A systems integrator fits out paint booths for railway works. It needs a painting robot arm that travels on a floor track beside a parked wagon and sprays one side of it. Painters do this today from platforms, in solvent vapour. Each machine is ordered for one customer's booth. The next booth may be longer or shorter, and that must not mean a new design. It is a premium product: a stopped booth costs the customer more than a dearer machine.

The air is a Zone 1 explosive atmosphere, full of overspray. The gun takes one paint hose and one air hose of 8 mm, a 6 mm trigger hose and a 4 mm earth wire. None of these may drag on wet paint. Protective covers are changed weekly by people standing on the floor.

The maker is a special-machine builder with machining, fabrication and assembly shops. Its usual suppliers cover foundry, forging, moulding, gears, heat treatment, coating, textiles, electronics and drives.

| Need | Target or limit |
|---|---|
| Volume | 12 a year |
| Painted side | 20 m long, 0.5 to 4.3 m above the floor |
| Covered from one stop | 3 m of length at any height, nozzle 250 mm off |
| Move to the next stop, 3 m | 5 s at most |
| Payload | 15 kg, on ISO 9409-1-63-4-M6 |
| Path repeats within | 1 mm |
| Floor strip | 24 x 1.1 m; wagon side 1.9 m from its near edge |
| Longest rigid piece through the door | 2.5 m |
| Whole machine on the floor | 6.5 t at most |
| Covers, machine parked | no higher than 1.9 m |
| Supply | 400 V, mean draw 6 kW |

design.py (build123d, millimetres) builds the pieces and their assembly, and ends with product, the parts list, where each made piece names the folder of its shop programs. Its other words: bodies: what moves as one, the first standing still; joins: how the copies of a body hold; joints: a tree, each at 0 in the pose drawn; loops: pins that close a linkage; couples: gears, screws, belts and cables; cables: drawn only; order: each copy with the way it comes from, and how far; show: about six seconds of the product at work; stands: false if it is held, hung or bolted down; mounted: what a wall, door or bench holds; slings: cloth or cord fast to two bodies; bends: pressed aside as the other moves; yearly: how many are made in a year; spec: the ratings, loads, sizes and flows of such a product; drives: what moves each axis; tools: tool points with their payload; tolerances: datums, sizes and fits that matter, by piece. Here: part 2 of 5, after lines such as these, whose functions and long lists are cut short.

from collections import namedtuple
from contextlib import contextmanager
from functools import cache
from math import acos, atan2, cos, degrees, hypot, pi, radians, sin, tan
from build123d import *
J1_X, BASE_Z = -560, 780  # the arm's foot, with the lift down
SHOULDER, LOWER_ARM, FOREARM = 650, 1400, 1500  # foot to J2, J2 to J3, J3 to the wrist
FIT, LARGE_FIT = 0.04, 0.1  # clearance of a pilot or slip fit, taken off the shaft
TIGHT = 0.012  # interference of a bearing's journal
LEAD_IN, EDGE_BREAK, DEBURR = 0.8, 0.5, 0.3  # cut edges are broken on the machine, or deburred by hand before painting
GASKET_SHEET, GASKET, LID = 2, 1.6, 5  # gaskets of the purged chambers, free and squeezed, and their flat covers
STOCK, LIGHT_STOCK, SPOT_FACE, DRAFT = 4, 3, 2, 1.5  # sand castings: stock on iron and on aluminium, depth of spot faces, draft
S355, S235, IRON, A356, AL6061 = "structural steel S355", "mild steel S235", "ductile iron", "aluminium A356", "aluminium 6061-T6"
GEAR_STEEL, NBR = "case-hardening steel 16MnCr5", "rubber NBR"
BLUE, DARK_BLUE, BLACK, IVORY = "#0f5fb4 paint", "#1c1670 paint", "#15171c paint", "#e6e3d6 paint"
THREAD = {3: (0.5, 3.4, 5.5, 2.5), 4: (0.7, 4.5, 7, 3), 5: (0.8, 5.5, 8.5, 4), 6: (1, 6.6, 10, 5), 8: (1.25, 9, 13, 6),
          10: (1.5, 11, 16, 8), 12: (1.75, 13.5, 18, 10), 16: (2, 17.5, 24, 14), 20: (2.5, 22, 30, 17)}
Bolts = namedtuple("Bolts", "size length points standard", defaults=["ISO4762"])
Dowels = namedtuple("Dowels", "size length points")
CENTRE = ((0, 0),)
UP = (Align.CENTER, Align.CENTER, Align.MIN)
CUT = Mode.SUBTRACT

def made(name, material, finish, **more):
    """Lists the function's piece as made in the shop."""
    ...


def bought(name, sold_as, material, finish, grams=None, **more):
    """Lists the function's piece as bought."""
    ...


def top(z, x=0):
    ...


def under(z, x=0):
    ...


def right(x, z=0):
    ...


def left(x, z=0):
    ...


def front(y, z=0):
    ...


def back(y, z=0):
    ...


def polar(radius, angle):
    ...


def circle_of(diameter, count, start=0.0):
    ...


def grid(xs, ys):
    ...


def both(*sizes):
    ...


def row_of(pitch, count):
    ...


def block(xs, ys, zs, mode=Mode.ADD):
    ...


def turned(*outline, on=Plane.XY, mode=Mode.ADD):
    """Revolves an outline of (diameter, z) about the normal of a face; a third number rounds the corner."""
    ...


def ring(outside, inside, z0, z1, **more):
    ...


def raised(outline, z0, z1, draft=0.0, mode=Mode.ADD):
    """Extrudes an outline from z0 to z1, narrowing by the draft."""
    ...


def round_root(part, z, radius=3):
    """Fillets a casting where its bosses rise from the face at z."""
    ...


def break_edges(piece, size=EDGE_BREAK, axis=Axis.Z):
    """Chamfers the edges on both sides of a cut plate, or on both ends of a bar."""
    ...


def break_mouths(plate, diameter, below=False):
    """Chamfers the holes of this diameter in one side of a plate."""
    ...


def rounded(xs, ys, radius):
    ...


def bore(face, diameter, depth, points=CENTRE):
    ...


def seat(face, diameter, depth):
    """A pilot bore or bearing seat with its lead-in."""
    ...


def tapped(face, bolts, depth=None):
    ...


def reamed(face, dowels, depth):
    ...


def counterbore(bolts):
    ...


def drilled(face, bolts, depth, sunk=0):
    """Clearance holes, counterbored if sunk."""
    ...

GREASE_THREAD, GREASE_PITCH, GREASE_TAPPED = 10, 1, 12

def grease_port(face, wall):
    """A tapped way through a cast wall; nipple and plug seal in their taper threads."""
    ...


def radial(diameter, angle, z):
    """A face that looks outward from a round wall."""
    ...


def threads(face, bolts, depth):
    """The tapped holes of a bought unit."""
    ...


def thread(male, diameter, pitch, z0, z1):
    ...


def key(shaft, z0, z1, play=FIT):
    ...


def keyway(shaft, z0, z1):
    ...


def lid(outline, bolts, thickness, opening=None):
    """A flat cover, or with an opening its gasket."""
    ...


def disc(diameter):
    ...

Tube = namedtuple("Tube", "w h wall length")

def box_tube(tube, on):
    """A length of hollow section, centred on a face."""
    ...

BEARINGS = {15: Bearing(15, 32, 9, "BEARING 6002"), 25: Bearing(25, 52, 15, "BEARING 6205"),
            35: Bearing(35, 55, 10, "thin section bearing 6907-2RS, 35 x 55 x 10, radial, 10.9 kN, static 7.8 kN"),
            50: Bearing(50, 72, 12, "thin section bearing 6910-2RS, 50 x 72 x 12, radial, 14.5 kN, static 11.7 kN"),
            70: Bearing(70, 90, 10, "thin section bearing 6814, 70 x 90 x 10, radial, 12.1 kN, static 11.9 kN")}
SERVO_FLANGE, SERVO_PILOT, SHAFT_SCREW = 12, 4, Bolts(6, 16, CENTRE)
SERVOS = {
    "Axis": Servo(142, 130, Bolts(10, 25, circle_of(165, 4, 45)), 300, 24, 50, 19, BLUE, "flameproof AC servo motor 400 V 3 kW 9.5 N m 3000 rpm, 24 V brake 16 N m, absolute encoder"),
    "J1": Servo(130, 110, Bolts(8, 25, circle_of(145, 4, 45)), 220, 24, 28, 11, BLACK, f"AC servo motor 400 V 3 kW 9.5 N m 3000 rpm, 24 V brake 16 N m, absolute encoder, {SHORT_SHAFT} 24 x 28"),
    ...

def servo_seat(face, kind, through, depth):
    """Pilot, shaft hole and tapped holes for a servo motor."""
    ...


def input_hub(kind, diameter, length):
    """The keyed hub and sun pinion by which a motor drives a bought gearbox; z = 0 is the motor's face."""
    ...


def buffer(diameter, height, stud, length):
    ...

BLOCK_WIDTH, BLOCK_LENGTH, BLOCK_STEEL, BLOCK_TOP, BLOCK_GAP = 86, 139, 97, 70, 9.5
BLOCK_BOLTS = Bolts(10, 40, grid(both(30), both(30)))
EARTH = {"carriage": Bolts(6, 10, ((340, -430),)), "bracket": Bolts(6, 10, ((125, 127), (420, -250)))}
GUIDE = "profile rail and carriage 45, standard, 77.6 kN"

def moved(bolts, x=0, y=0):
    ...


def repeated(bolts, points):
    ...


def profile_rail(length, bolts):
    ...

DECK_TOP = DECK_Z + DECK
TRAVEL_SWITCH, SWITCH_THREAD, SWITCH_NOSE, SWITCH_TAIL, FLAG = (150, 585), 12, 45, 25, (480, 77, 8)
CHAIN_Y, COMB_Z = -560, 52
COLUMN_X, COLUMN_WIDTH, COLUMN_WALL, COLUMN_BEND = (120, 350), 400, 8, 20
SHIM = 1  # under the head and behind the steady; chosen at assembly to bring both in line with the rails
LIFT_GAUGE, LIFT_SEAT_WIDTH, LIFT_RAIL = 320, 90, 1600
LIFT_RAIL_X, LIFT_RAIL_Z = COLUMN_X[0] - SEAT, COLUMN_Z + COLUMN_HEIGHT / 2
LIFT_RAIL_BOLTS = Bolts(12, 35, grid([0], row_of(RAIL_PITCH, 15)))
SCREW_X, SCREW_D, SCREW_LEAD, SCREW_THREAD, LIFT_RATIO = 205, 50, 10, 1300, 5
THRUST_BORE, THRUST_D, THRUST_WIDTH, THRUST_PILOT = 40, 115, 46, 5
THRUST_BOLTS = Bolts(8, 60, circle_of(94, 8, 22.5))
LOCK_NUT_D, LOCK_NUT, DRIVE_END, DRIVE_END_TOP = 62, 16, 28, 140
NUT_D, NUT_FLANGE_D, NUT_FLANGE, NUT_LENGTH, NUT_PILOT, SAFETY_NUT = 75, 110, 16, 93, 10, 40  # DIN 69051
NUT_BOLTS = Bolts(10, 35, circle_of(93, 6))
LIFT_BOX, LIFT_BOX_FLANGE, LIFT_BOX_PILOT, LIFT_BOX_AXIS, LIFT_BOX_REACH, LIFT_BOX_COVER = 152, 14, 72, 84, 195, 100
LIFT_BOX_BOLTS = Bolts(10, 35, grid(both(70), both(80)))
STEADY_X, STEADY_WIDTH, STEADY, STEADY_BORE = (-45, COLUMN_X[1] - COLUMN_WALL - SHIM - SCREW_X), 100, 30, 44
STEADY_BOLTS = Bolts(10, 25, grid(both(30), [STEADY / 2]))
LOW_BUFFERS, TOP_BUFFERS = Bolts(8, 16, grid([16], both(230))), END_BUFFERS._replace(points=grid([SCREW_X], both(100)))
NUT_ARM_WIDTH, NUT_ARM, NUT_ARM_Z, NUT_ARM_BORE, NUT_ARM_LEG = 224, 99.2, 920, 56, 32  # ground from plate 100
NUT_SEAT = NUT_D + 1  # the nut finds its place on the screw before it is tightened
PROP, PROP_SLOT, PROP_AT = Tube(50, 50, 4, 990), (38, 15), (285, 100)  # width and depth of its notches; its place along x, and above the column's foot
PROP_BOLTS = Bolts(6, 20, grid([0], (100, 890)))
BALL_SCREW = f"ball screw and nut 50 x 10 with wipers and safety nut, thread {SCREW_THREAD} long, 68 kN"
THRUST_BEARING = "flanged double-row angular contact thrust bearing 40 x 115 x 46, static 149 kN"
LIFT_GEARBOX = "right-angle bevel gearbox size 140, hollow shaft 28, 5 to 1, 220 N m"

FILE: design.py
@bought("Lift rail", GUIDE, "bearing steel", "blackened steel", 16600)
def make_lift_rail():
    return profile_rail(LIFT_RAIL, LIFT_RAIL_BOLTS)


@bought("Ball screw", BALL_SCREW, "bearing steel", "bright steel", 18500,
        threads=thread(True, SCREW_D, SCREW_LEAD, -SCREW_THREAD, 0) + thread(True, THRUST_BORE, 1.5, THRUST_WIDTH - 2, THRUST_WIDTH + LOCK_NUT + 2))
def make_ball_screw():
    """Its shoulder under the thrust bearing lies on z = 0."""
    spigot, end, journal = BEARINGS[25].bore + TIGHT, -SCREW_THREAD - BEARINGS[25].width, THRUST_WIDTH + LOCK_NUT + 2
    with BuildPart() as screw:
        turned((0, end - 2), (spigot - 2, end - 2), (spigot, end), (spigot, -SCREW_THREAD),
               (32, -SCREW_THREAD), (32, 2 - SCREW_THREAD), (SCREW_D, 2 - SCREW_THREAD), (SCREW_D, 0), (THRUST_BORE, 0), (THRUST_BORE, journal),
               (DRIVE_END - FIT, journal), (DRIVE_END - FIT, DRIVE_END_TOP), (0, DRIVE_END_TOP))
        key(DRIVE_END, journal + 20, DRIVE_END_TOP - 4)
    return screw.part


@bought("Ball nut", BALL_SCREW, "bearing steel", "grey steel", 2400, threads=thread(False, SCREW_D, SCREW_LEAD, -NUT_LENGTH, NUT_PILOT))
def make_ball_nut():
    with BuildPart() as nut:
        ring(NUT_D - FIT, SCREW_D, -NUT_LENGTH, NUT_PILOT)
        ring(NUT_FLANGE_D, SCREW_D, -NUT_FLANGE, 0)
        drilled(top(0), NUT_BOLTS, NUT_FLANGE)
    return nut.part


@bought("Safety nut", BALL_SCREW, "bronze", "bronze", 700)
def make_safety_nut():
    with BuildPart() as nut:
        ring(NUT_D - 3, SCREW_D + 0.5, -SAFETY_NUT, 0)  # it runs clear of the screw until the balls fail
    return nut.part


@bought("Thrust bearing outer ring", THRUST_BEARING, "bearing steel", "ground steel", 1700)
def make_thrust_bearing_outer_ring():
    with BuildPart() as race:
        turned((THRUST_D, 0), (THRUST_D, THRUST_WIDTH), (70.2, THRUST_WIDTH), (70.2, 36), (58.2, 28), (58.2, 18), (70.2, 10), (70.2, 0))
        drilled(under(0), THRUST_BOLTS, THRUST_WIDTH)
    return race.part


@bought("Thrust bearing inner ring", THRUST_BEARING, "bearing steel", "ground steel", 550)
def make_thrust_bearing_inner_ring():
    with BuildPart() as race:
        turned((THRUST_BORE, 0), (70, 0), (70, 10), (58, 18), (58, 28), (70, 36), (70, THRUST_WIDTH), (THRUST_BORE, THRUST_WIDTH))
    return race.part


@bought("Lock nut", "precision lock nut M40 x 1.5 with locking screws", "steel", "blackened steel", 200, threads=thread(False, THRUST_BORE, 1.5, 0, LOCK_NUT))
def make_lock_nut():
    with BuildPart() as nut:
        ring(LOCK_NUT_D, THRUST_BORE, 0, LOCK_NUT)
        with PolarLocations(LOCK_NUT_D / 2, 4):
            Box(5, 6, LOCK_NUT, align=UP, mode=CUT)
    return nut.part


@made("Screw steady", S355, "blackened steel")
def make_screw_steady():
    with BuildPart() as steady:
        block(STEADY_X, both(STEADY_WIDTH / 2), (0, STEADY))
        seat(top(STEADY), BEARINGS[25].outside, BEARINGS[25].width + 1)  # the outer ring floats
        bore(top(STEADY), STEADY_BORE, STEADY)
        tapped(right(STEADY_X[1]), STEADY_BOLTS)
    return steady.part


@made("Steady shim", S235, "blackened steel")
def make_steady_shim():
    return lid(rounded(both(STEADY_WIDTH / 2), (0, STEADY), 2), STEADY_BOLTS, SHIM)


@bought("Lift gearbox", LIFT_GEARBOX, "cast iron", BLUE, 15000, threads=threads(right(LIFT_BOX_REACH, LIFT_BOX_AXIS), SERVOS["Axis"].bolts, 16))
def make_lift_gearbox():
    frame, motor = SERVOS["Axis"].frame, right(LIFT_BOX_REACH, LIFT_BOX_AXIS)
    with BuildPart() as case:
        raised(rounded(both(82), both(66), 12), 0, LIFT_BOX - 8)
        fillet(case.edges().group_by(Axis.Z)[-1], 6)
        raised(rounded(both(84), both(94), 10), 0, LIFT_BOX_FLANGE)
        ring(LIFT_BOX_PILOT - FIT, 0, -4, 0)
        ring(110, 0, LIFT_BOX - 8, LIFT_BOX)  # bearing cap
        for side in (front(-66, LIFT_BOX_AXIS), back(66, LIFT_BOX_AXIS)):
            ring(LIFT_BOX_COVER, 0, 0, 4, on=side)
            with BuildSketch(side.offset(4)), PolarLocations(LIFT_BOX_COVER / 2 - 9, 6):
                RegularPolygon(5, 6, major_radius=False)
            extrude(amount=4)
        turned((0, -120), (116, -120), (116, -98), (104, -98), (104, -70), (134, -40), (134, -16), (0, -16), on=motor)  # lantern
        extrude(motor * rounded(both(frame / 2), both(frame / 2), 8), -16)
        turned((0, -4), (66, -4), (66, 3.9), (50.1, 3.9), (50.1, 39.9), (112, 39.9), (112, 61.5), (50.1, 61.5), (50.1, 130), (0, 130), mode=CUT)
        servo_seat(motor, "Axis", 46, LIFT_BOX_REACH - 29.9)
        drilled(top(LIFT_BOX_FLANGE), LIFT_BOX_BOLTS, LIFT_BOX_FLANGE)
    return case.part


@bought("Lift gearbox wheel", LIFT_GEARBOX, "steel", "ground steel", 2600)
def make_lift_gearbox_wheel():
    # Gears inside bought gearboxes and reducers have no teeth, and their sizes are not to the ratio
    with BuildPart() as wheel:
        turned((0, 4), (50, 4), (50, 40), (110, 40), (110, 61), (50, 61), (50, 129.9), (0, 129.9))
        keyway(DRIVE_END, 4, 85)
    return wheel.part


@bought("Lift gearbox pinion", LIFT_GEARBOX, "steel", "ground steel", 1500)
def make_lift_gearbox_pinion():
    return input_hub("Axis", 45, LIFT_BOX_REACH - 30)


@bought("Small buffer", "rubber stop buffer 40 x 35, stud M8", "rubber", "black rubber", 70, threads=thread(True, 8, 1.25, 0, -LOW_BUFFERS.length))
def make_small_buffer():
    return buffer(40, 35, LOW_BUFFERS.size, LOW_BUFFERS.length)


@made("Lift prop", S355, "#e0b020 paint")
def make_lift_prop():
    """In use it stands over a small buffer, and the slider plate's lower edge sits in its notches."""
    with BuildPart() as prop:
        box_tube(PROP, top(PROP.length / 2))
        break_edges(prop, DEBURR)
        block(both(PROP_SLOT[0] / 2), both(PROP.h), (PROP.length - PROP_SLOT[1], PROP.length), CUT)
        drilled(back(PROP.h / 2), PROP_BOLTS, PROP.h, PROP.h / 2)  # the heads pass the outer wall
    return prop.part


# ---------------------------------------------------------------- lift bracket, bolted from finished plates, and its chain
SLIDER_X, SLIDER_Z = LIFT_RAIL_X - BLOCK_TOP, 463  # its back and its lower edge
BRACKET_WIDTH, SLIDER_HEIGHT, SLIDER = 628, 620, 23  # faced from plate 25
LIFT_BLOCKS = grid(both(LIFT_GAUGE / 2), (80, 525))
SLIDER_BOLTS = repeated(BLOCK_BOLTS._replace(length=35), LIFT_BLOCKS)
NUT_ARM_X = (SLIDER_X - SCREW_X, COLUMN_X[1] - SWITCH_NOSE - 2 - SCREW_X)
NUT_ARM_FORK = LIFT_RAIL_X + 20 - SCREW_X  # where its legs begin, behind the column's cover
NUT_ARM_BOLTS = moved(Bolts(16, 50, grid(both((NUT_ARM_WIDTH - NUT_ARM_LEG) / 2), row_of(32, 3))), y=NUT_ARM / 2)
NUT_NIPPLE = ((NUT_ARM_WIDTH - NUT_ARM_LEG) / 2, NUT_ARM_Z - NUT_FLANGE / 2 - SLIDER_Z)  # a line leads from it to the ball nut
SHELF, SHELF_X = 23, (-302, SLIDER_X - SLIDER - 1 - J1_X)  # from J1
BASE_BOLTS = Bolts(20, 55, grid(both(260), both(255, 85)))
BASE_DOWELS = Dowels(12, 40, ((-260, 0), (260, 20)))
# With the lift raised, a hatch under the base comes down with the terminal strip on it
HAND_HOLE, HATCH_D, HATCH, HATCH_BOLTS = 320, 370, 8, Bolts(6, 20, circle_of(346, 8, 22.5))
STRIP, STRIP_X, STRIP_ROWS, STRIP_BOLTS = (42, 200, 45), 70, 24, Bolts(5, 16, grid([0], both(110)))
CHEEK, CHEEK_TOP, GUSSET_X, CHEEK_CORNER = 25, BASE_Z - SHELF - SLIDER_Z, -150, 12
CHEEK_OUTLINE = ((-SLIDER, 0), (-SLIDER, SLIDER_HEIGHT), (-35, SLIDER_HEIGHT), (GUSSET_X, CHEEK_TOP + SHELF), (GUSSET_X, CHEEK_TOP), (-890, CHEEK_TOP),
                 (-890, 280), (-770, 250), (-420, 222), (-240, 165), (-240, 0))
CHEEK_Y = both((BRACKET_WIDTH - CHEEK) / 2)
CHEEK_BACK_BOLTS, CHEEK_BACK_DOWELS = Bolts(12, 40, grid(CHEEK_Y, (30, 150, 270, 390, 450, 510))), Dowels(12, 40, grid(CHEEK_Y, (90, 330)))
CHEEK_TOP_BOLTS, SHELF_SINK = Bolts(12, 30, grid((-180, -60, 60, 180, 320, 370, 410), CHEEK_Y)), 13  # from J1
SHELF_NOTCH = SLIDER_X + GUSSET_X - CHEEK_CORNER - 1 - J1_X  # from here on the shelf lies between the cheeks
CLIP_STUD, CLIP_HEIGHT, CLIP_BORE, SHELF_CLIP = Bolts(6, 10, CENTRE), 22, 25, (370, -70)
CHAIN_PITCH, CHAIN_HEIGHT, CHAIN_WIDTH, CHAIN_CHEEK, CHAIN_PIVOT, CHAIN_PLAY = 62.5, 55, 104, 4, 12, 0.15
CHAIN_START = (204, 630)  # the fixed pivot, x and z
CHAIN_ANGLES = (88, 86, 84, 84, 83, 83, 83, 83, 84, 88, 92, 98, 112, 122, 135, 148, 160, 168, 178, 189, 199, 207, 215, 222, 232, 246, 256, 261, 264, 266, 268, 269, 270, 270)
CHAIN_END, CHAIN_END_BOLTS = 150, Bolts(6, 10, grid(both(22), (-135, -100)), "ISO7380")
CHAIN_POST, CHAIN_ARM = Tube(40, 80, 6, 130), Tube(40, 80, 6, 296)
CHAIN = "steel energy chain, pitch 62.5, 55 x 104"
CHAIN_INSIDE = CHAIN_WIDTH / 2 - 2 * CHAIN_CHEEK - CHAIN_PLAY


def chain_pivot(k):
    steps = [polar(CHAIN_PITCH, angle) for angle in CHAIN_ANGLES[:k]]
    return Vector(CHAIN_START[0] + sum(x for x, _ in steps), CHAIN_Y, CHAIN_START[1] + sum(z for _, z in steps))


@made("Slider plate", S355, DARK_BLUE)
def make_slider_plate():
    with BuildPart() as plate:
        block(both(BRACKET_WIDTH / 2), (0, SLIDER_HEIGHT), (0, SLIDER))
        chamfer(plate.edges(), DEBURR)
        drilled(top(SLIDER), SLIDER_BOLTS, SLIDER)
        drilled(top(SLIDER), moved(NUT_ARM_BOLTS, y=NUT_ARM_Z - SLIDER_Z), SLIDER)
        drilled(top(SLIDER), CHEEK_BACK_BOLTS, SLIDER)
        reamed(top(SLIDER), CHEEK_BACK_DOWELS, SLIDER)
        bore(top(SLIDER), GREASE_THREAD, SLIDER, [NUT_NIPPLE])
    return plate.part


@made("Shelf", S355, DARK_BLUE)
def make_shelf():
    with BuildPart() as plate:
        block((SHELF_X[0], SHELF_NOTCH), both(BRACKET_WIDTH / 2), (0, SHELF))
        block(SHELF_X, both(BRACKET_WIDTH / 2 - CHEEK - 1), (0, SHELF))
        corners = plate.edges().filter_by(Axis.Z).group_by(Axis.Y)
        fillet(corners[0] + corners[-1], 2)
        bore(top(SHELF), HAND_HOLE, SHELF)
        break_edges(plate)
        drilled(top(SHELF), CHEEK_TOP_BOLTS, SHELF, SHELF_SINK)
        break_mouths(plate, counterbore(CHEEK_TOP_BOLTS))
        tapped(top(SHELF), BASE_BOLTS, SHELF)
        break_mouths(plate, BASE_BOLTS.size, below=True)
        reamed(top(SHELF), BASE_DOWELS, SHELF)
        tapped(top(SHELF), EARTH["bracket"])
        tapped(top(SHELF), moved(CLIP_STUD, *SHELF_CLIP))
        tapped(under(0), HATCH_BOLTS)
    return plate.part


@made("Hatch", S235, DARK_BLUE)
def make_hatch():
    with BuildPart() as hatch:
        raised(disc(HATCH_D), 0, HATCH)
        break_edges(hatch, DEBURR)
        drilled(top(HATCH), HATCH_BOLTS, HATCH)
        tapped(top(HATCH, STRIP_X), STRIP_BOLTS, HATCH)
    return hatch.part


@made("Hatch gasket", NBR, "black rubber")
def make_hatch_gasket():
    return lid(disc(HATCH_D), HATCH_BOLTS, GASKET_SHEET, disc(HAND_HOLE))


def cheek_blank():
    with BuildPart() as cheek:
        with BuildSketch() as outline:
            Polygon(*CHEEK_OUTLINE, align=None)
            fillet(outline.vertices().filter_by(lambda corner: CHEEK_OUTLINE[5][0] + 1 < corner.X < -SLIDER - 1), CHEEK_CORNER)
        extrude(amount=CHEEK)
    return cheek.part


CHEEK_BACK, CHEEK_EDGE = right(-SLIDER, CHEEK / 2), Plane((J1_X - SLIDER_X, CHEEK_TOP, CHEEK / 2), (1, 0, 0), (0, 1, 0))


def in_edge(pattern, along):
    """One cheek's share of a pattern, in a row along its edge."""
    return pattern._replace(points=grid(sorted({spot[along] for spot in pattern.points}), [0]))


@made("Bracket cheek", S355, DARK_BLUE)
def make_bracket_cheek():
    """The two cheeks are ground square as a pair, on the edges that carry slider plate and shelf."""
    with BuildPart() as cheek:
        add(cheek_blank())
        break_edges(cheek, DEBURR)
        tapped(CHEEK_BACK, in_edge(CHEEK_BACK_BOLTS, 1))
        reamed(CHEEK_BACK, in_edge(CHEEK_BACK_DOWELS, 1), CHEEK_BACK_DOWELS.length / 2)
        tapped(CHEEK_EDGE, in_edge(CHEEK_TOP_BOLTS, 0))
    return cheek.part


def nut_arm_blank(stock=0):
    with BuildPart() as arm:
        block((NUT_ARM_X[0] - stock, NUT_ARM_X[1]), both(NUT_ARM_WIDTH / 2), (0, NUT_ARM))
        raised(rounded((2 * NUT_ARM_X[0], NUT_ARM_FORK), both(NUT_ARM_WIDTH / 2 - NUT_ARM_LEG), 15), 0, NUT_ARM, mode=CUT)
    return arm.part


@made("Nut arm", S355, "blackened steel")
def make_nut_arm():
    with BuildPart() as arm:
        add(nut_arm_blank())
        seat(under(0), NUT_SEAT, NUT_PILOT + 2)
        bore(under(0), NUT_ARM_BORE, NUT_ARM)
        bore(under(0), NUT_BOLTS.size - THREAD[NUT_BOLTS.size][0], NUT_ARM, NUT_BOLTS.points)
        tapped(under(0), NUT_BOLTS)
        tapped(left(NUT_ARM_X[0]), NUT_ARM_BOLTS)
    return arm.part


@made("Chain post", S355, "#0e2f4a paint")
def make_chain_post():
    with BuildPart() as post:
        box_tube(CHAIN_POST, top(CHAIN_POST.length / 2))
        tapped(right(CHAIN_POST.w / 2, CHAIN_START[1] - DECK_TOP), CHAIN_END_BOLTS, CHAIN_POST.wall)
    return post.part


CHAIN_ARM_DROP = 117.5  # from the moving pivot to the arm's middle
CHAIN_ARM_Y = -BRACKET_WIDTH / 2 - CHAIN_ARM.length / 2 - CHAIN_Y


@made("Chain arm", S355, DARK_BLUE)
def make_chain_arm():
    with BuildPart() as arm:
        box_tube(CHAIN_ARM, front(CHAIN_ARM_Y))
        break_edges(arm, DEBURR, Axis.Y)
        tapped(left(-CHAIN_ARM.w / 2, CHAIN_ARM_DROP), CHAIN_END_BOLTS, CHAIN_ARM.wall)
    return arm.part


def chain_cheeks(outline, outer):
    inside = CHAIN_WIDTH / 2 - CHAIN_CHEEK if outer else CHAIN_INSIDE
    raised(outline, inside, inside + CHAIN_CHEEK)
    raised(outline, -inside - CHAIN_CHEEK, -inside)


@bought("Chain link", CHAIN, "steel", BLACK, 330)
def make_chain_link():
    """Inner cheeks at its own pivot, outer cheeks at the next, and two stays."""
    r, middle = CHAIN_HEIGHT / 2, CHAIN_PITCH / 2
    with BuildSketch() as cheek:
        Circle(r)
        Polygon((0, -r), (middle + 2, -r), (middle + 13, 6 - r), (middle + 13, r - 6), (middle + 2, r), (0, r), align=None)
        Circle(CHAIN_PIVOT / 2, mode=CUT)
        with Locations((CHAIN_PITCH, 0)):
            Circle(r + 0.5, mode=CUT)
    with BuildPart() as link:
        chain_cheeks(cheek.sketch, False)
        chain_cheeks(Pos(CHAIN_PITCH, 0) * Rot(0, 0, 180) * cheek.sketch, True)
        block((middle - 3, middle + 3), both(r - 1), both(CHAIN_WIDTH / 2))
        block((middle - 9, middle + 9), both(r - 1), both(CHAIN_INSIDE))
        block((0, CHAIN_PITCH), both(r - 5), both(CHAIN_INSIDE), CUT)
    return link.part


@bought("Chain pivot", CHAIN, "stainless steel", "bright steel", 14)
def make_chain_pivot():
    grip = 2 * CHAIN_CHEEK + 2 * CHAIN_PLAY
    with BuildPart() as rivet:
        turned((0, -grip - 1), (16, -grip - 1), (16, -grip), (CHAIN_PIVOT - CHAIN_PLAY, -grip), (CHAIN_PIVOT - CHAIN_PLAY, 0), (22, 0), (19, 2), (0, 2))
    return rivet.part


def chain_end(outer):
    """It hangs below its pivot, with its back toward +x."""
    r = CHAIN_HEIGHT / 2
    wide = CHAIN_WIDTH / 2 if outer else CHAIN_INSIDE + CHAIN_CHEEK
    with BuildPart() as bracket:
        with BuildSketch(front(0)):
            Circle(r)
            Polygon((-r, 0), (-r, -90), (r - 15, -CHAIN_END), (r, -CHAIN_END), (r, 0), align=None)
            Circle(CHAIN_PIVOT / 2, mode=CUT)
        extrude(amount=wide, both=True)
        block((-r, r - 3), both(wide - CHAIN_CHEEK), (-CHAIN_END, r), CUT)
        block((0, r), both(wide - CHAIN_CHEEK), (-60, r), CUT)
        drilled(right(r), CHAIN_END_BOLTS, 3)
    return bracket.part


@bought("Chain fixed end", CHAIN, "steel", "zinc steel", 600)
def make_chain_fixed_end():
    return chain_end(True)


@bought("Chain moving end", CHAIN, "steel", "zinc steel", 600)
def make_chain_moving_end():
    return chain_end(False)


# ---------------------------------------------------------------- J1 and J2 reducers
# z = 0 is the motor's face and +z the output; the motor stands on +x
MAIN_RATIO, CENTRE_RATIO, MOTOR_OFFSET = 150, 37.5, 125
MAIN_FLANGE_D, MAIN_CASE_D, MAIN_OUTPUT_D, CABLE_BORE = 370, 310, 270, 60
MAIN_FLOOR, MAIN_GEAR, MAIN_BACK, MAIN_FLANGE, MAIN_FRONT, MAIN_OUTPUT = 17, (22, 37), 40, (65, 90), 117, 125
OUTPUT_PILOT, INPUT_GEAR_HOLE, PINION_WEB = 5, (54, 24), 3
MAIN_CASE_CIRCLE, MAIN_OUTPUT_CIRCLE = 340, 215
MAIN_CASE_BOLTS, MAIN_OUTPUT_BOLTS = Bolts(12, 45, circle_of(MAIN_CASE_CIRCLE, 12, 15)), Bolts(16, 50, circle_of(MAIN_OUTPUT_CIRCLE, 8, 22.5))
OUTPUT_GRIP = 25  # of the output screws in base and arm
MAIN_O_RING, O_RING_Z = (305, 3), 52
TUBE_SEAL, TUBE_HOLE = (70, 85, 8), 72  # the seal keeps the reducer's grease from the cables: shaft, seat, width
MAIN_PORTS, MAIN_PORT_WALL = [radial(MAIN_FLANGE_D + 4, angle, 35) for angle in (215, 115)], 36  # grease goes in at the first and out at the second
MAIN_REDUCER = "hollow cycloidal reducer size 320, 150 to 1, 3136 N m, with angular contact main bearings, tilting moment 20000 N m, and oil seal"


def o_ring_groove(seal, z):
    ring(seal[0] + 3 * seal[1], seal[0], z - 0.7 * seal[1], z + 0.7 * seal[1], mode=CUT)


@bought("Main reducer case", MAIN_REDUCER, "steel", "blackened steel", 19000)
def make_main_reducer_case():
    with BuildPart() as case:
        turned((MAIN_OUTPUT_D + 0.2, MAIN_BACK), (MAIN_CASE_D - 2, MAIN_BACK), (MAIN_CASE_D - LARGE_FIT, MAIN_BACK + 1), (MAIN_CASE_D - LARGE_FIT, MAIN_FLANGE[0]),
               (MAIN_FLANGE_D, MAIN_FLANGE[0]), (MAIN_FLANGE_D, MAIN_FLANGE[1]), (MAIN_CASE_D, MAIN_FLANGE[1]), (MAIN_CASE_D, MAIN_FRONT),
               (MAIN_OUTPUT_D + 0.2, MAIN_FRONT), (MAIN_OUTPUT_D + 0.2, 104), (250.2, 94), (250.2, 62), (MAIN_OUTPUT_D + 0.2, 52))
        o_ring_groove(MAIN_O_RING, O_RING_Z)
        drilled(top(MAIN_FLANGE[1]), MAIN_CASE_BOLTS, MAIN_FLANGE[1] - MAIN_FLANGE[0])
    return case.part


@bought("Main reducer carrier", MAIN_REDUCER, "steel", "ground steel", 32000, threads=threads(top(MAIN_OUTPUT), MAIN_OUTPUT_BOLTS, 30))
def make_main_reducer_carrier():
    """With the cycloid discs, the crankshafts, and the tube that guards the cables."""
    tube, end = TUBE_SEAL[0], MAIN_FLOOR - TUBE_SEAL[2]
    with BuildPart() as carrier:
        turned((CABLE_BORE, end), (tube - 2, end), (tube, end + 1), (tube, MAIN_GEAR[0] - 0.1), (68, MAIN_GEAR[0] - 0.1), (68, MAIN_BACK),
               (MAIN_OUTPUT_D - FIT, MAIN_BACK), (MAIN_OUTPUT_D - FIT, 52), (250, 62), (250, 94),
               (MAIN_OUTPUT_D - LARGE_FIT, 104), (MAIN_OUTPUT_D - LARGE_FIT, MAIN_OUTPUT - 1), (MAIN_OUTPUT_D - 2, MAIN_OUTPUT), (CABLE_BORE, MAIN_OUTPUT))
        tapped(top(MAIN_OUTPUT), MAIN_OUTPUT_BOLTS, 30)
    return carrier.part


@bought("Main reducer centre gear", MAIN_REDUCER, "steel", "grey steel", 3200)
def make_main_reducer_centre_gear():
    with BuildPart() as gear:
        ring(199.5, 68.1, *MAIN_GEAR)
        ring(95, 68.1, MAIN_GEAR[1], MAIN_BACK - 0.1)
    return gear.part


def lip_seal(shaft, outside, width):
    """Its open side lies on z = 0."""
    with BuildPart() as seal:
        turned((outside + 0.2, 0), (outside + 0.2, width), (shaft + 4, width), (shaft - 0.6, 3), (shaft + 2, 1), (shaft + 7, 3), (shaft + 7, width - 2), (outside - 4, width - 2), (outside - 4, 0))
    return seal.part


@bought("Tube seal", "rotary shaft seal 70 x 85 x 8, type A, nbr", NBR, "black rubber", 28)
def make_tube_seal():
    return lip_seal(*TUBE_SEAL)


def input_pinion(kind, diameter, length):
    """A reducer's input gear, keyed to the motor's shaft and drawn on by a screw."""
    with BuildPart() as pinion:
        add(input_hub(kind, diameter, length))
        drilled(top(length), SHAFT_SCREW, length, length - SERVOS[kind].reach - PINION_WEB)
    return pinion.part


@bought("J1 input gear", MAIN_REDUCER, "steel", "grey steel", 370)
def make_j1_input_gear():
    return input_pinion("J1", 49.5, MAIN_GEAR[1])


@bought("J2 input gear", MAIN_REDUCER, "steel", "grey steel", 340)
def make_j2_input_gear():
    return input_pinion("J2", 49.5, MAIN_GEAR[1])


def main_reducer_seat(kind):
    """The machining that a main reducer and its motor ask of their housing."""
    ring(MAIN_FLANGE_D + 10, 0, MAIN_FLANGE[0], MAIN_FLANGE[0] + STOCK, mode=CUT)
    seat(top(MAIN_FLANGE[0]), MAIN_CASE_D, MAIN_FLANGE[0] - MAIN_FLOOR)
    tapped(top(MAIN_FLANGE[0]), MAIN_CASE_BOLTS)
    bore(top(MAIN_FLOOR), TUBE_HOLE, MAIN_FLOOR + STOCK)
    seat(top(MAIN_FLOOR), *TUBE_SEAL[1:])
    servo_seat(under(0, MOTOR_OFFSET), kind, *INPUT_GEAR_HOLE)
    for port in MAIN_PORTS:
        grease_port(port, MAIN_PORT_WALL)


def main_reducer_boss(z):
    end = MAIN_FLANGE[0] + STOCK
    turned((0, z), (MAIN_FLANGE_D + 4, z), (MAIN_FLANGE_D, end), (0, end))
    turned((0, MAIN_FLOOR + STOCK), (MAIN_CASE_D - 12, MAIN_FLOOR + STOCK, 4), (MAIN_CASE_D - 8, end), (0, end), mode=CUT)


# ---------------------------------------------------------------- base, but for its foot
BASE_FOOT, BASE_FOOT_HEIGHT, BASE_HEIGHT, BASE_WALL = 600, 34, 170, 12
BASE_CONE = (420, 310)
BASE_SEAT = BASE_HEIGHT - OUTPUT_PILOT
PORT_Y, PORT_Z, PORT, PORT_LID, PORT_LID_THICK = 290, 93, (166, 62), (212, 106), 8
PORT_BOLTS = Bolts(6, 20, grid((-95, 0, 95), both(42)))
# Glands in the front lid: thread, place. Only cables and purge air enter the arm; paint and solvent stay outside it
GLANDS = {"J2": (20, (-45, -13)), "encoders": (25, (0, -13)), "purge": (20, (45, -13)),
          **{name: (16, (x, 19)) for name, x in zip(("J1", "J3", "J4", "J5", "J6", "brakes"), row_of(27, 6))}}
PURGE_THREAD, OUTLET_THREAD, GLAND_PITCH = 16, 32, 1.5  # the outlet passes 1,000 L/min at 20 mbar
BOARD, BOARD_THICK, STANDOFF = (150, 56), 1.6, 10
BOARD_BOLTS = Bolts(3, 6, grid(both(70), both(23)))
PORT_ROOF = PORT_Z + PORT_LID[1] / 2 + 2

# One stop post is pressed into the base and one into the table; their buffers meet 5 degrees past each end of J1
POST_D, POST_HEIGHT, POST_BUFFER_D, POST_BOSS_D, POST_SEAT, POST_SHANK, POST_DRIFT = 40, 51, 60, 66, 35, 44, 16
BASE_POST, TABLE_POST = grid([10], both(230))
POST_OUTLINE = ((0, -POST_SHANK), (POST_SEAT - 1, -POST_SHANK), (POST_SEAT + 0.06, 2 - POST_SHANK), (POST_SEAT + 0.06, 0), (POST_D, 0),
                (POST_D, POST_HEIGHT - 2), (POST_D - 4, POST_HEIGHT), (0, POST_HEIGHT))
BOARD_PLUGS = {"drivers": (0, 20), "brakes": (0, -20)}


@cache
def base_casting():
    """The outside as cast, and the core."""
    with BuildPart() as outside:
        raised(rounded(both(BASE_FOOT / 2), both(BASE_FOOT / 2), 35), -STOCK, BASE_FOOT_HEIGHT, DRAFT)
        turned((0, BASE_FOOT_HEIGHT), (BASE_CONE[0], BASE_FOOT_HEIGHT), (BASE_CONE[1], BASE_HEIGHT + STOCK), (0, BASE_HEIGHT + STOCK))
        raised(rounded(both(PORT_LID[0] / 2 + 8), both(PORT_Y + 7), 6), BASE_FOOT_HEIGHT, PORT_ROOF, DRAFT)
        raised(Pos(*BASE_POST) * disc(POST_BOSS_D), PORT_ROOF, BASE_HEIGHT + STOCK, DRAFT)
    roof = BASE_SEAT - OUTPUT_GRIP - 3
    with BuildPart() as core:
        turned((0, -30), (BASE_CONE[0] - 2 * BASE_WALL - 4, -30), (BASE_CONE[0] - 2 * BASE_WALL, -STOCK), (BASE_CONE[0] - 2 * BASE_WALL - 2, BASE_FOOT_HEIGHT),
               (BASE_CONE[1] + 2, roof, 10), (82, roof), (78, BASE_HEIGHT + 30), (0, BASE_HEIGHT + 30))
        extrude(front(0, PORT_Z) * rounded(both(PORT[0] / 2), both(PORT[1] / 2), 6), PORT_Y + 35, both=True)
    return outside.part, core.part


def as_cast(casting):
    add(casting[0])
    add(casting[1], mode=CUT)


@made("Base", IRON, BLACK)
def make_base():
    with BuildPart() as base:
        as_cast(base_casting())
        block(both(BASE_FOOT), both(BASE_FOOT), (0, BASE_HEIGHT), Mode.INTERSECT)
        seat(top(BASE_HEIGHT), MAIN_OUTPUT_D, OUTPUT_PILOT)
        drilled(top(BASE_SEAT), MAIN_OUTPUT_BOLTS, OUTPUT_GRIP)
        bore(top(BASE_SEAT - OUTPUT_GRIP), counterbore(MAIN_OUTPUT_BOLTS), STOCK, MAIN_OUTPUT_BOLTS.points)  # spot faces
        drilled(top(BASE_FOOT_HEIGHT), BASE_BOLTS, BASE_FOOT_HEIGHT, SPOT_FACE)
        reamed(top(BASE_FOOT_HEIGHT), BASE_DOWELS, BASE_FOOT_HEIGHT)
        for port in (front(-PORT_Y, PORT_Z), back(PORT_Y, PORT_Z)):
            with Locations(port):
                block(both(PORT_LID[0]), (-PORT_LID[1] / 2 - 2, PORT_LID[1]), (0, 10), CUT)
            tapped(port, PORT_BOLTS)
        seat(Plane((*BASE_POST, BASE_HEIGHT)), POST_SEAT, BASE_HEIGHT - PORT_Z - PORT[1] / 2)
    return base.part


@made("Stop post", "steel C45", "blackened steel")
def make_stop_post():
    with BuildPart() as post:
        turned(*POST_OUTLINE)
    return post.part


@bought("Post buffer", "rubber buffer sleeve 60 x 39 x 48, 90 Shore A", "rubber", "black rubber", 90)
def make_post_buffer():
    with BuildPart() as sleeve:
        ring(POST_BUFFER_D, POST_D - 1, 0, POST_HEIGHT - 3)
    return sleeve.part


def port_outline():
    return rounded(both(PORT_LID[0] / 2), both(PORT_LID[1] / 2), 8)


@made("Port gasket", NBR, "black rubber")
def make_port_gasket():
    return lid(port_outline(), PORT_BOLTS, GASKET_SHEET, rounded(both(PORT[0] / 2), both(PORT[1] / 2), 6))


@made("Gland plate", AL6061, IVORY)
def make_gland_plate():
    with BuildPart() as plate:
        add(lid(port_outline(), PORT_BOLTS, PORT_LID_THICK))
        for size, at in GLANDS.values():
            bore(top(PORT_LID_THICK), size, PORT_LID_THICK, [at])
    return plate.part


@made("Board lid", AL6061, IVORY)
def make_board_lid():
    with BuildPart() as plate:
        add(lid(port_outline(), PORT_BOLTS, PORT_LID_THICK))
        tapped(top(PORT_LID_THICK), BOARD_BOLTS, PORT_LID_THICK)
    return plate.part


@cache
def make_gland(size):
    with BuildPart() as gland:
        turned((0, -8), (size, -8), (size, 6), (size + 4, 6), (size + 4, 20), (size - 2, 25), (0, 25))
        with BuildSketch():
            RegularPolygon(size / 2 + 2, 6, major_radius=False)
        extrude(amount=4)
        bore(top(25), size - 6.8, 33)
    return gland.part


def screw_in_unit(size, diameter, length):
    with BuildPart() as unit:
        turned((0, -8), (size, -8), (size, 7), (diameter, 7), (diameter, length - 2), (diameter - 4, length), (0, length))
        with BuildSketch():
            RegularPolygon(size / 2 + 4, 6, major_radius=False)
        extrude(amount=7)
        bore(under(-8), size - 8, 14)
    return unit.part


@bought("Purge switch", "purge pressure switch 0.5 mbar, M16 x 1.5, NAMUR, Ex ia", "brass", "nickel", 120, threads=thread(True, PURGE_THREAD, GLAND_PITCH, 0, -8))
def make_purge_switch():
    return screw_in_unit(PURGE_THREAD, *PURGE_UNITS["Purge switch"][1])


@bought("Purge outlet valve", "purge relief valve with spark arrestor, M32 x 1.5, opens at 10 mbar, with flow switch 600 L/min, NAMUR, Ex ia", "brass", "nickel", 260,
        threads=thread(True, OUTLET_THREAD, GLAND_PITCH, 0, -8))
def make_purge_outlet_valve():
    # It is drawn shut, without its vents
    return screw_in_unit(OUTLET_THREAD, *PURGE_UNITS["Purge outlet valve"][1])


@bought("Standoff", "brass board pillar M3, 10 high, with stud", "brass", "brass", 2, threads=thread(True, 3, 0.5, 0, -6) + thread(False, 3, 0.5, STANDOFF, 3))
def make_standoff():
    with BuildPart() as post:
        with BuildSketch():
            RegularPolygon(2.75, 6, major_radius=False)
        extrude(amount=STANDOFF)
        ring(3, 0, -6, 0)
        bore(top(STANDOFF), 3, 7)
    return post.part


@made("Brake board", "FR4", "green")
def make_brake_board():
    with BuildPart() as board:
        block(both(BOARD[0] / 2), both(BOARD[1] / 2), (0, BOARD_THICK))
        bore(top(BOARD_THICK), 3.2, BOARD_THICK, BOARD_BOLTS.points)
    return board.part


@bought("Terminal strip", "plug-in terminal strip on rail: 24 power poles with earth and screen clamps, 6 mm2, 690 V, 41 A, and a tier of keyed signal plugs", "polyamide", "grey plastic", 420)
def make_terminal_strip():
    wide, long, high = STRIP
    with BuildPart() as strip:
        block(both(17.5), both(long / 2 + 20), (0, 6))
        block(both(wide / 2), both(long / 2), (6, high))
        with Locations((0, 0, high)), GridLocations(STRIP_ROWS, long / 24, 2, 24):
            Box(6, 5, 12, mode=CUT)
        drilled(top(6), STRIP_BOLTS, 6)
    return strip.part


# ---------------------------------------------------------------- turret
# Table and housing are drawn like their reducers: the table upside down, the housing with J2 as z and y up
TABLE_Z = BASE_SEAT + MAIN_OUTPUT
TABLE_X, TABLE_WIDTH, TABLE_PLATE = (-20, 232), 524, 24
J2_MOTOR_X = -55  # the J2 motor's face, from J1
TURRET_WIDTH, TURRET_ROOF, TURRET_CORNER, TURRET_BACK, TURRET_FRONT = 510, 200, 150, -170, 22
TURRET_SOLE = TABLE_Z - SHOULDER
TURRET_WALL, TURRET_RIM, TURRET_FLOOR = 10, 24, 25
HUMP_WIDTH, HUMP_ROOF, HUMP_FRONT = 300, -235, 108  # over the cables that rise through J1
HUMP_WALL, HUMP_CLIP = 12, (0, -305)
J2_PAD, WELL_CORNER = 190, 12
TURRET_WELL = (both(72), (-142, 88))  # opening in the sole, for the J1 motor and the cables
TURRET_BOLTS = Bolts(16, 45, grid(both(215), (-135, -75, -15)))
TURRET_DOWELS = Dowels(12, 40, grid(both(160), [-120]))
TABLE_BOLTS, TABLE_DOWELS = (pattern._replace(points=tuple((-z - J2_MOTOR_X, x) for x, z in pattern.points)) for pattern in (TURRET_BOLTS, TURRET_DOWELS))
TURRET_COVER_BOLTS = Bolts(6, 20, grid(both(243), (-330, -150, 30)) + grid(both(85), (-348, 188)) + grid(both(203), [148]))
TURRET_COVER, CAN_D, CAN_WALL, CAN_LENGTH = 8, 200, 5, 90  # the can stands over the J2 motor


def turret_outline(inset=0, sole=TURRET_SOLE):
    with BuildSketch() as outline:
        with Locations((0, sole)):
            Rectangle(TURRET_WIDTH - 2 * inset, TURRET_ROOF - inset - sole, align=(Align.CENTER, Align.MIN))
        fillet(outline.vertices().group_by(Axis.Y)[-1], TURRET_CORNER - inset)
        fillet(outline.vertices().group_by(Axis.Y)[0], 16)
    return outline.sketch


@cache
def table_casting():
    with BuildSketch() as outline:
        add(rounded(TABLE_X, both(TABLE_WIDTH / 2), 16))
        Circle(MAIN_FLANGE_D / 2 + 8)
        with Locations(TABLE_POST):
            Circle(POST_BOSS_D / 2 + 8)
    with BuildPart() as outside:
        raised(outline.sketch, -STOCK, TABLE_PLATE, DRAFT)
        main_reducer_boss(TABLE_PLATE)
        raised(Pos(*TABLE_POST) * disc(POST_BOSS_D), TABLE_PLATE, MAIN_FLANGE[0] + STOCK, DRAFT)
        round_root(outside, TABLE_PLATE, 4)
    return outside.part


@made("Turret table", IRON, IVORY)
def make_turret_table():
    with BuildPart() as table:
        add(table_casting())
        split(bisect_by=Plane.XY)
        main_reducer_seat("J1")
        drilled(top(TABLE_PLATE), TABLE_BOLTS, TABLE_PLATE, SPOT_FACE)
        reamed(top(TABLE_PLATE), TABLE_DOWELS, TABLE_PLATE)
        bore(top(MAIN_FLANGE[0] + STOCK), POST_BOSS_D, STOCK, [TABLE_POST])
        seat(Plane((*TABLE_POST, MAIN_FLANGE[0])), POST_SEAT, POST_SHANK + 2)
        bore(top(MAIN_FLANGE[0]), POST_DRIFT, MAIN_FLANGE[0], [TABLE_POST])  # a bent post is driven out from above
    return table.part


@cache
def turret_casting():
    floor, wall = TURRET_SOLE + TURRET_FLOOR, TURRET_FRONT - 14
    with BuildPart() as outside:
        raised(turret_outline(sole=TURRET_SOLE - 5.9), TURRET_BACK - STOCK, TURRET_FRONT, 1)
        raised(rounded(both(HUMP_WIDTH / 2), (TURRET_SOLE - 2.4, HUMP_ROOF), 14), TURRET_FRONT, HUMP_FRONT, 1)
        main_reducer_boss(TURRET_FRONT)
    with BuildPart() as core:
        raised(turret_outline(TURRET_WALL + 1, floor - 2), TURRET_BACK + 16, wall, DRAFT)
        fillet(core.edges().group_by(Axis.Z)[-1], 4)
        turned((0, 2), (MAIN_CASE_D + 30, 2), (MAIN_CASE_D + 42, wall), (0, wall), mode=CUT)  # backs the reducer's pocket
        raised(rounded((MOTOR_OFFSET - 92, MOTOR_OFFSET + 92), both(92), 24), wall, -STOCK, DRAFT, CUT)  # motor pad
        raised(rounded(both(HUMP_WIDTH / 2 - HUMP_WALL), (floor + 3, HUMP_ROOF - HUMP_WALL), 10), wall - 10, HUMP_FRONT - HUMP_WALL, DRAFT)
        extrude(front(TURRET_SOLE) * rounded(*TURRET_WELL, WELL_CORNER), TURRET_FLOOR + 8, both=True)
        add(outside.part, mode=Mode.INTERSECT)
        raised(turret_outline(TURRET_RIM, floor + 2), TURRET_BACK - STOCK, TURRET_BACK + 16)
        raised(turret_outline(TURRET_RIM, floor + 2), TURRET_BACK - STOCK, TURRET_BACK - 45, 2 * DRAFT)  # core print
    return outside.part, core.part


@made("Turret housing", IRON, IVORY)
def make_turret_housing():
    with BuildPart() as housing:
        as_cast(turret_casting())
        block(both(TURRET_WIDTH), (TURRET_SOLE, TURRET_WIDTH), (TURRET_BACK, TURRET_WIDTH), Mode.INTERSECT)
        raised(Pos(MOTOR_OFFSET, 0) * rounded(both(J2_PAD / 2), both(J2_PAD / 2), 25), -STOCK, 0, mode=CUT)
        main_reducer_seat("J2")
        sole = front(TURRET_SOLE)
        tapped(sole, TURRET_BOLTS, TURRET_FLOOR + 3)
        reamed(sole, TURRET_DOWELS, TURRET_FLOOR + 3)
        tapped(back_face(TURRET_BACK), TURRET_COVER_BOLTS)
        tapped(top(HUMP_FRONT), moved(CLIP_STUD, *HUMP_CLIP), HUMP_WALL)
    return housing.part


def back_face(z):
    """Looks to -z with y kept up."""
    return Plane((0, 0, z), (-1, 0, 0), (0, 0, -1))


@made("Turret gasket", NBR, "black rubber")
def make_turret_gasket():
    return lid(turret_outline(), TURRET_COVER_BOLTS, GASKET_SHEET, turret_outline(TURRET_RIM, TURRET_SOLE + TURRET_RIM))


@made("Turret cover", AL6061, IVORY)
def make_turret_cover():
    return lid(turret_outline(), TURRET_COVER_BOLTS, TURRET_COVER, Pos(-MOTOR_OFFSET, 0) * disc(CAN_D - 2 * CAN_WALL))


@made("Motor can", AL6061, IVORY)
def make_motor_can():
    with BuildPart() as can:
        ring(CAN_D, CAN_D - 2 * CAN_WALL, 0, CAN_LENGTH)
    return can.part


@made("Motor can end", AL6061, IVORY)
def make_motor_can_end():
    with BuildPart() as end:
        raised(disc(CAN_D - CAN_WALL), 0, LID)
    return end.part


# ---------------------------------------------------------------- lower arm and J3
# x runs from J2 to J3; z = 0 is the side toward the reducers
ARM_THICK, ARM_END_D, ARM_WAIST, ARM_BLEND, ARM_WALL, ARM_PAD = 150, 330, 224, 260, 8, 4
ARM_COVER_D, HUB_THROAT, HUB_OPENING, HEAD_OPENING, HEAD_SLOT = 296, 160, 252, 258, (365, 124)
HUB_FLOOR, HUB_WEB, HUB_LUG, HUB_LAND, HEAD_LAND = OUTPUT_PILOT + OUTPUT_GRIP + LIGHT_STOCK, 17, 36, 247, 254
HUB_COVER_BOLTS = Bolts(6, 16, circle_of(277, 6, 30))
HEAD_COVER_BOLTS = Bolts(6, 16, circle_of(277, 6, 0)[:3] + circle_of(277, 6, 0)[4:] + grid((-150, -350), both(73)))
VALVE_X, VALVE, VALVE_BODY = 885, (180, 120, 60), (136, 110, 36)
OUTER_CLIPS, INNER_CLIP, CLIP_PAD_D = grid((200, 640), [0]), (1020, -60), 26  # the hoses run outside the arm, under its cloth
VALVE_BOLTS = Bolts(6, 20, grid(both(78), both(48)))
J3_RATIO, J3_CENTRE_RATIO = 150, 37.5
J3_FLANGE_D, J3_CASE_D, J3_OUTPUT_D = 250, 200, 170
J3_OUTPUT, J3_FLANGE, J3_WHEEL, J3_BACK, J3_MOTOR = -10, (20, 40), (50, 60), 68, (-135, 78)  # along z; the motor's face and height
J3_CASE_BOLTS, J3_OUTPUT_BOLTS = Bolts(10, 35, tuple((x, y) for x, y in circle_of(226, 12, 15) if x > -100)), Bolts(12, 45, circle_of(102, 8, 22.5))
J3_REDUCER = "hollow cycloidal reducer size 120 with right-angle input, 150 to 1, 1176 N m, with angular contact main bearings, tilting moment 2450 N m, and oil seal"


def arm_outline(inset=0):
    with BuildSketch() as outline:
        with Locations((0, 0), (LOWER_ARM, 0)):
            Circle(ARM_END_D / 2 - inset)
        Rectangle(LOWER_ARM, ARM_WAIST - 2 * inset, align=(Align.MIN, Align.CENTER))
        fillet(outline.vertices().filter_by(lambda corner: abs(corner.Y) > 1), ARM_BLEND + inset)
    return outline.sketch


def keyhole(diameter, rim=0):
    """The opening in the arm's head, or with a rim its cover."""
    with BuildSketch() as outline:
        Circle(diameter / 2)
        add(rounded((-HEAD_SLOT[0] - rim, 0), both(HEAD_SLOT[1] / 2 + rim), 10 + rim))
        fillet(outline.vertices().filter_by(lambda corner: corner.X > -diameter / 2 and abs(corner.Y) > 1), 20)
    return outline.sketch


@cache
def lower_arm_casting():
    middle, head = ARM_THICK / 2, Pos(LOWER_ARM, 0)
    pads = (disc(ARM_COVER_D), head * keyhole(ARM_COVER_D, 21), rounded((VALVE_X - VALVE[0] / 2, VALVE_X + VALVE[0] / 2), both(VALVE[1] / 2), 10))
    pads += tuple(Pos(*spot) * disc(CLIP_PAD_D) for spot in OUTER_CLIPS)
    with BuildPart() as outside:
        for z in (ARM_PAD, ARM_THICK - ARM_PAD):
            raised(arm_outline(), middle, z, DRAFT)
        fillet(outside.edges().group_by(Axis.Z)[0] + outside.edges().group_by(Axis.Z)[-1], 12)
        for pad in pads:
            raised(pad, ARM_THICK - ARM_PAD, ARM_THICK + LIGHT_STOCK, 2 * DRAFT)
        for pad in (disc(ARM_COVER_D), head * disc(ARM_COVER_D), Pos(*INNER_CLIP) * disc(CLIP_PAD_D)):
            raised(pad, ARM_PAD, -LIGHT_STOCK, 2 * DRAFT)
    with BuildSketch() as lugs:
        with PolarLocations(ARM_COVER_D / 2, len(MAIN_OUTPUT_BOLTS.points), 22.5):
            SlotCenterToCenter(ARM_COVER_D - MAIN_OUTPUT_CIRCLE, HUB_LUG)
    with BuildPart() as floor:  # a web, and a lug under each screw
        turned((0, 0), (ARM_COVER_D, 0), (HUB_OPENING, HUB_FLOOR), (0, HUB_FLOOR))
        raised(disc(ARM_COVER_D) - lugs.sketch, HUB_WEB, HUB_FLOOR, mode=CUT)
    with BuildPart() as core:
        raised(arm_outline(ARM_WALL + 1), ARM_PAD + ARM_WALL, ARM_THICK - ARM_PAD - ARM_WALL)
        fillet(core.edges().group_by(Axis.Z)[0] + core.edges().group_by(Axis.Z)[-1], 6)
        for pad in pads:
            raised(pad, ARM_THICK - 18, ARM_THICK, mode=CUT)
        add(floor.part, mode=CUT)
        ring(J3_FLANGE_D + 2, 0, 0, J3_FLANGE[0] + LIGHT_STOCK, on=top(0, LOWER_ARM), mode=CUT)
        for opening in (disc(HUB_OPENING), head * keyhole(HEAD_OPENING)):
            raised(opening, middle, ARM_THICK + 25)
        for opening in (disc(HUB_THROAT), head * disc(J3_CASE_D - 2 * STOCK)):
            raised(opening, -25, middle)
    return outside.part, core.part


@made("Lower arm", A356, IVORY)
def make_lower_arm():
    with BuildPart() as arm:
        as_cast(lower_arm_casting())
        block(both(2 * LOWER_ARM), both(ARM_END_D), (0, ARM_THICK), Mode.INTERSECT)
        seat(under(0), MAIN_OUTPUT_D, OUTPUT_PILOT)
        bore(top(HUB_FLOOR), HUB_LAND, LIGHT_STOCK)
        drilled(top(HUB_FLOOR), MAIN_OUTPUT_BOLTS, HUB_FLOOR)
        ring(HEAD_LAND, 0, J3_FLANGE[0], J3_FLANGE[1], on=top(0, LOWER_ARM), mode=CUT)
        seat(top(J3_FLANGE[0], LOWER_ARM), J3_CASE_D, J3_FLANGE[0])
        tapped(top(J3_FLANGE[0], LOWER_ARM), J3_CASE_BOLTS, J3_FLANGE[0])
        tapped(top(ARM_THICK), HUB_COVER_BOLTS)
        tapped(top(ARM_THICK, LOWER_ARM), HEAD_COVER_BOLTS)
        tapped(top(ARM_THICK, VALVE_X), VALVE_BOLTS)
        tapped(top(ARM_THICK), repeated(CLIP_STUD, OUTER_CLIPS))
        tapped(top(ARM_PAD + ARM_WALL), moved(CLIP_STUD, *INNER_CLIP), ARM_PAD + ARM_WALL)
    return arm.part


@made("Hub cover", AL6061, IVORY)
def make_hub_cover():
    return lid(disc(ARM_COVER_D), HUB_COVER_BOLTS, LID)


@made("Hub gasket", NBR, "black rubber")
def make_hub_gasket():
    return lid(disc(ARM_COVER_D), HUB_COVER_BOLTS, GASKET_SHEET, disc(HUB_OPENING))


@made("Head cover", AL6061, IVORY)
def make_head_cover():
    return lid(keyhole(ARM_COVER_D, 21), HEAD_COVER_BOLTS, LID)


@made("Head gasket", NBR, "black rubber")
def make_head_gasket():
    return lid(keyhole(ARM_COVER_D, 21), HEAD_COVER_BOLTS, GASKET_SHEET, keyhole(HEAD_OPENING))


@bought("Paint valve block", "paint and solvent valve block with pressure regulator and 24 V Ex ia pilot valves, side ports, Ex i terminals and earth terminal", "aluminium", "anodised aluminium", 2400)
def make_paint_valve_block():
    long, wide, high = VALVE
    with BuildPart() as valves:
        raised(rounded(both(long / 2), both(wide / 2), 10), 0, 10)
        raised(rounded(both(VALVE_BODY[0] / 2), both(VALVE_BODY[1] / 2), 5), 10, VALVE_BODY[2])
        with Locations(*[(x, y, VALVE_BODY[2]) for x, y in grid((-48, -18), both(28))]):
            Cylinder(13, high - 42, align=UP)
        with Locations((34, 0, VALVE_BODY[2])):
            Cylinder(32, high - VALVE_BODY[2], align=UP)  # regulator
        drilled(top(10), VALVE_BOLTS, 10)
    return valves.part


@bought("Hose clip", "rubber-lined hose clamp 25 with stud M6", "steel", "zinc steel", 35, threads=thread(True, CLIP_STUD.size, 1, 0, -CLIP_STUD.length))
def make_hose_clip():
    with BuildPart() as clip:
        ring(CLIP_STUD.size, 0, -CLIP_STUD.length, 0)
        with BuildSketch():
            RegularPolygon(5.5, 6, major_radius=False)
        extrude(amount=8)
        ring(CLIP_BORE + 8, CLIP_BORE, -7, 7, on=right(0, CLIP_HEIGHT))
    return clip.part


@bought("J3 reducer case", J3_REDUCER, "steel", "blackened steel", 10000, threads=threads(left(*J3_MOTOR), SERVOS["J3"].bolts, 16))
def make_j3_reducer_case():
    frame = SERVOS["J3"].frame
    with BuildPart() as case:
        turned((0, 0), (J3_CASE_D - 2, 0), (J3_CASE_D - LARGE_FIT, 1), (J3_CASE_D - LARGE_FIT, J3_FLANGE[0]), (J3_FLANGE_D, J3_FLANGE[0]), (J3_FLANGE_D, J3_FLANGE[1]),
               (J3_CASE_D - 6, J3_FLANGE[1]), (J3_CASE_D - 10, J3_BACK), (0, J3_BACK))
        extrude(left(*J3_MOTOR) * rounded(both(frame / 2), both(frame / 2), 8), -24)
        ring(64, 0, -85, -24, on=left(*J3_MOTOR))
        turned((0, 0), (J3_OUTPUT_D + 0.2, 0), (J3_OUTPUT_D + 0.2, 8), (156.2, 15), (156.2, 33), (J3_OUTPUT_D + 0.2, 40), (J3_OUTPUT_D + 0.2, J3_WHEEL[1] + 0.1),
               (68.2, J3_WHEEL[1] + 0.1), (68.2, J3_BACK), (0, J3_BACK), mode=CUT)
        servo_seat(left(*J3_MOTOR), "J3", 37, 78)
        drilled(top(J3_FLANGE[1]), J3_CASE_BOLTS, J3_FLANGE[1] - J3_FLANGE[0])
    return case.part


@bought("J3 reducer carrier", J3_REDUCER, "steel", "ground steel", 8000, threads=threads(under(J3_OUTPUT), J3_OUTPUT_BOLTS, 24))
def make_j3_reducer_carrier():
    with BuildPart() as carrier:
        turned((CABLE_BORE, J3_OUTPUT), (J3_OUTPUT_D - 2, J3_OUTPUT), (J3_OUTPUT_D - FIT, J3_OUTPUT + 1), (J3_OUTPUT_D - FIT, 8), (156, 15), (156, 33), (J3_OUTPUT_D - FIT, 40),
               (J3_OUTPUT_D - FIT, J3_WHEEL[0] - 0.1), (68, J3_WHEEL[0] - 0.1), (68, J3_BACK), (CABLE_BORE, J3_BACK))
        tapped(under(J3_OUTPUT), J3_OUTPUT_BOLTS, 24)
    return carrier.part


@bought("J3 reducer crown wheel", J3_REDUCER, "steel", "grey steel", 1150)
def make_j3_reducer_crown_wheel():
    with BuildPart() as wheel:
        ring(156, 68.1, *J3_WHEEL)
    return wheel.part


@bought("J3 input gear", J3_REDUCER, "steel", "grey steel", 420)
def make_j3_input_gear():
    return input_pinion("J3", 35, 75)


# ---------------------------------------------------------------- elbow and wrist drive
# z runs along the forearm from J3, x along J3 toward the lower arm
ELBOW_D, ELBOW_BORE, ELBOW_FLANGE_D, ELBOW_FLANGE, ELBOW_BACK, ELBOW_FRONT = 284, 268, 316, 23, -150, 130
ELBOW_BOSS_D, ELBOW_SIDE, ELBOW_WINDOW_X, ELBOW_WINDOW, ELBOW_SPOT_FACE = 208, 165, -146, 170, (26, 22)
ELBOW_COVER_BOLTS = Bolts(6, 16, circle_of(189, 6))
REAR_COVER_D, REAR_WINDOW, REAR_COVER, REAR_COVER_BOLTS = 238, 200, 8, Bolts(6, 20, circle_of(219, 6, 30))
# A guide tube takes the hoses from the rear cover to the J6 tube, so that they stay out of the motors' chamber
GUIDE_D, GUIDE_WALL, GUIDE_SEAT, GUIDE_SEAL, GUIDE_END = 60, 4, 6, (60, 75, 8), ELBOW_BACK - 12
REAR_CLIP = (80, 12)
PURGE_UNITS = {"Purge outlet valve": ((-62, 36), (44, 26)), "Purge switch": ((-10, 70), (27, 30))}  # at the far end of the purged way: place, diameter and height
MOTOR_PLATE, MOTOR_PLATE_BORE, CASE_FLANGE, CASE_DEPTH, CASE_LENGTH, CASE_BORE = 16, 50, 14, 80, 106, 232
CASE_DOWEL_DEPTH, CASE_THROAT, ROOT_SEAT, SEAL_D, SEAL_WIDTH = 12, 84, 4, 90, 10
HUB_SEAL = (45, 62, 8)  # it shuts the gear case at the back, on the J6 gear's hub
PLATE_BOLTS = Bolts(6, 25, circle_of(252, 3))
CASE_PORTS, CASE_PORT_WALL = [radial(CASE_BORE + 23, angle, 50) for angle in (120, 240)], 16
BEARING_RELIEF = (27, 11)  # behind a pinion's bearing
CASE_Z = ELBOW_FRONT + MOTOR_PLATE
CASE_BOLTS, CASE_DOWELS = Bolts(8, 45, circle_of(294, 8, 22.5)), Dowels(8, 40, (polar(147, 0), polar(147, 135)))
SPUR_MODULE, PINION_TEETH, WHEEL_TEETH, SPUR_WIDTH, WRIST_BOX_RATIO = 2, 24, 60, 12, 16
SPUR_CENTRES = SPUR_MODULE * (PINION_TEETH + WHEEL_TEETH) / 2
Shaft = namedtuple("Shaft", "d angle wheel start end")  # tube's diameter, its motor's place, its wheel's back face, the tube's ends
SHAFTS = {"J4": Shaft(70, 180, 198, 210, 1420), "J5": Shaft(50, 60, 170, 181, 1456), "J6": Shaft(35, -60, 156, 120, 1480)}
J5_BEARING, J6_BEARING = BEARINGS[SHAFTS["J5"].d], BEARINGS[SHAFTS["J6"].d]
CASE_BEARING, WHEEL_BEARINGS = BEARINGS[SHAFTS["J4"].d], {"J4": J5_BEARING, "J5": J6_BEARING}
TUBE_WALL, HUB_WALL, HUB_LENGTH, NOSE = 4, 6, 14, 2
END_PLAY = {"J4": 0.5, "J5": 0.1, "J6": 0.1}  # the tubes are located at the wrist; the aluminium forearm grows 0.4 more than they do in 30 K
# Straight splines carry the torque from hub to tube: 50 MPa on their flanks at the drives' peaks
SPLINES, SPLINE_WIDTH, SPLINE_DEPTH, SPLINE_HEIGHT, SPLINE_PLAY = 6, 6, 2, 1.5, 0.08  # the play is that of the sliding fit of ISO 14
HARD_RELIEF = 0.5  # under hardened teeth a bore stands clear of its tube; the splines lie in the soft hub
STACK_SCREW, STACK_SCREW_Z = Bolts(5, 6, CENTRE, "ISO4026"), -29  # two in the J6 gear's hub hold the three gears on their tubes
WRIST_BOX, WRIST_BOX_PILOT, WRIST_BOX_SHAFT, WRIST_BOX_REACH = 95, 60, 20, 36
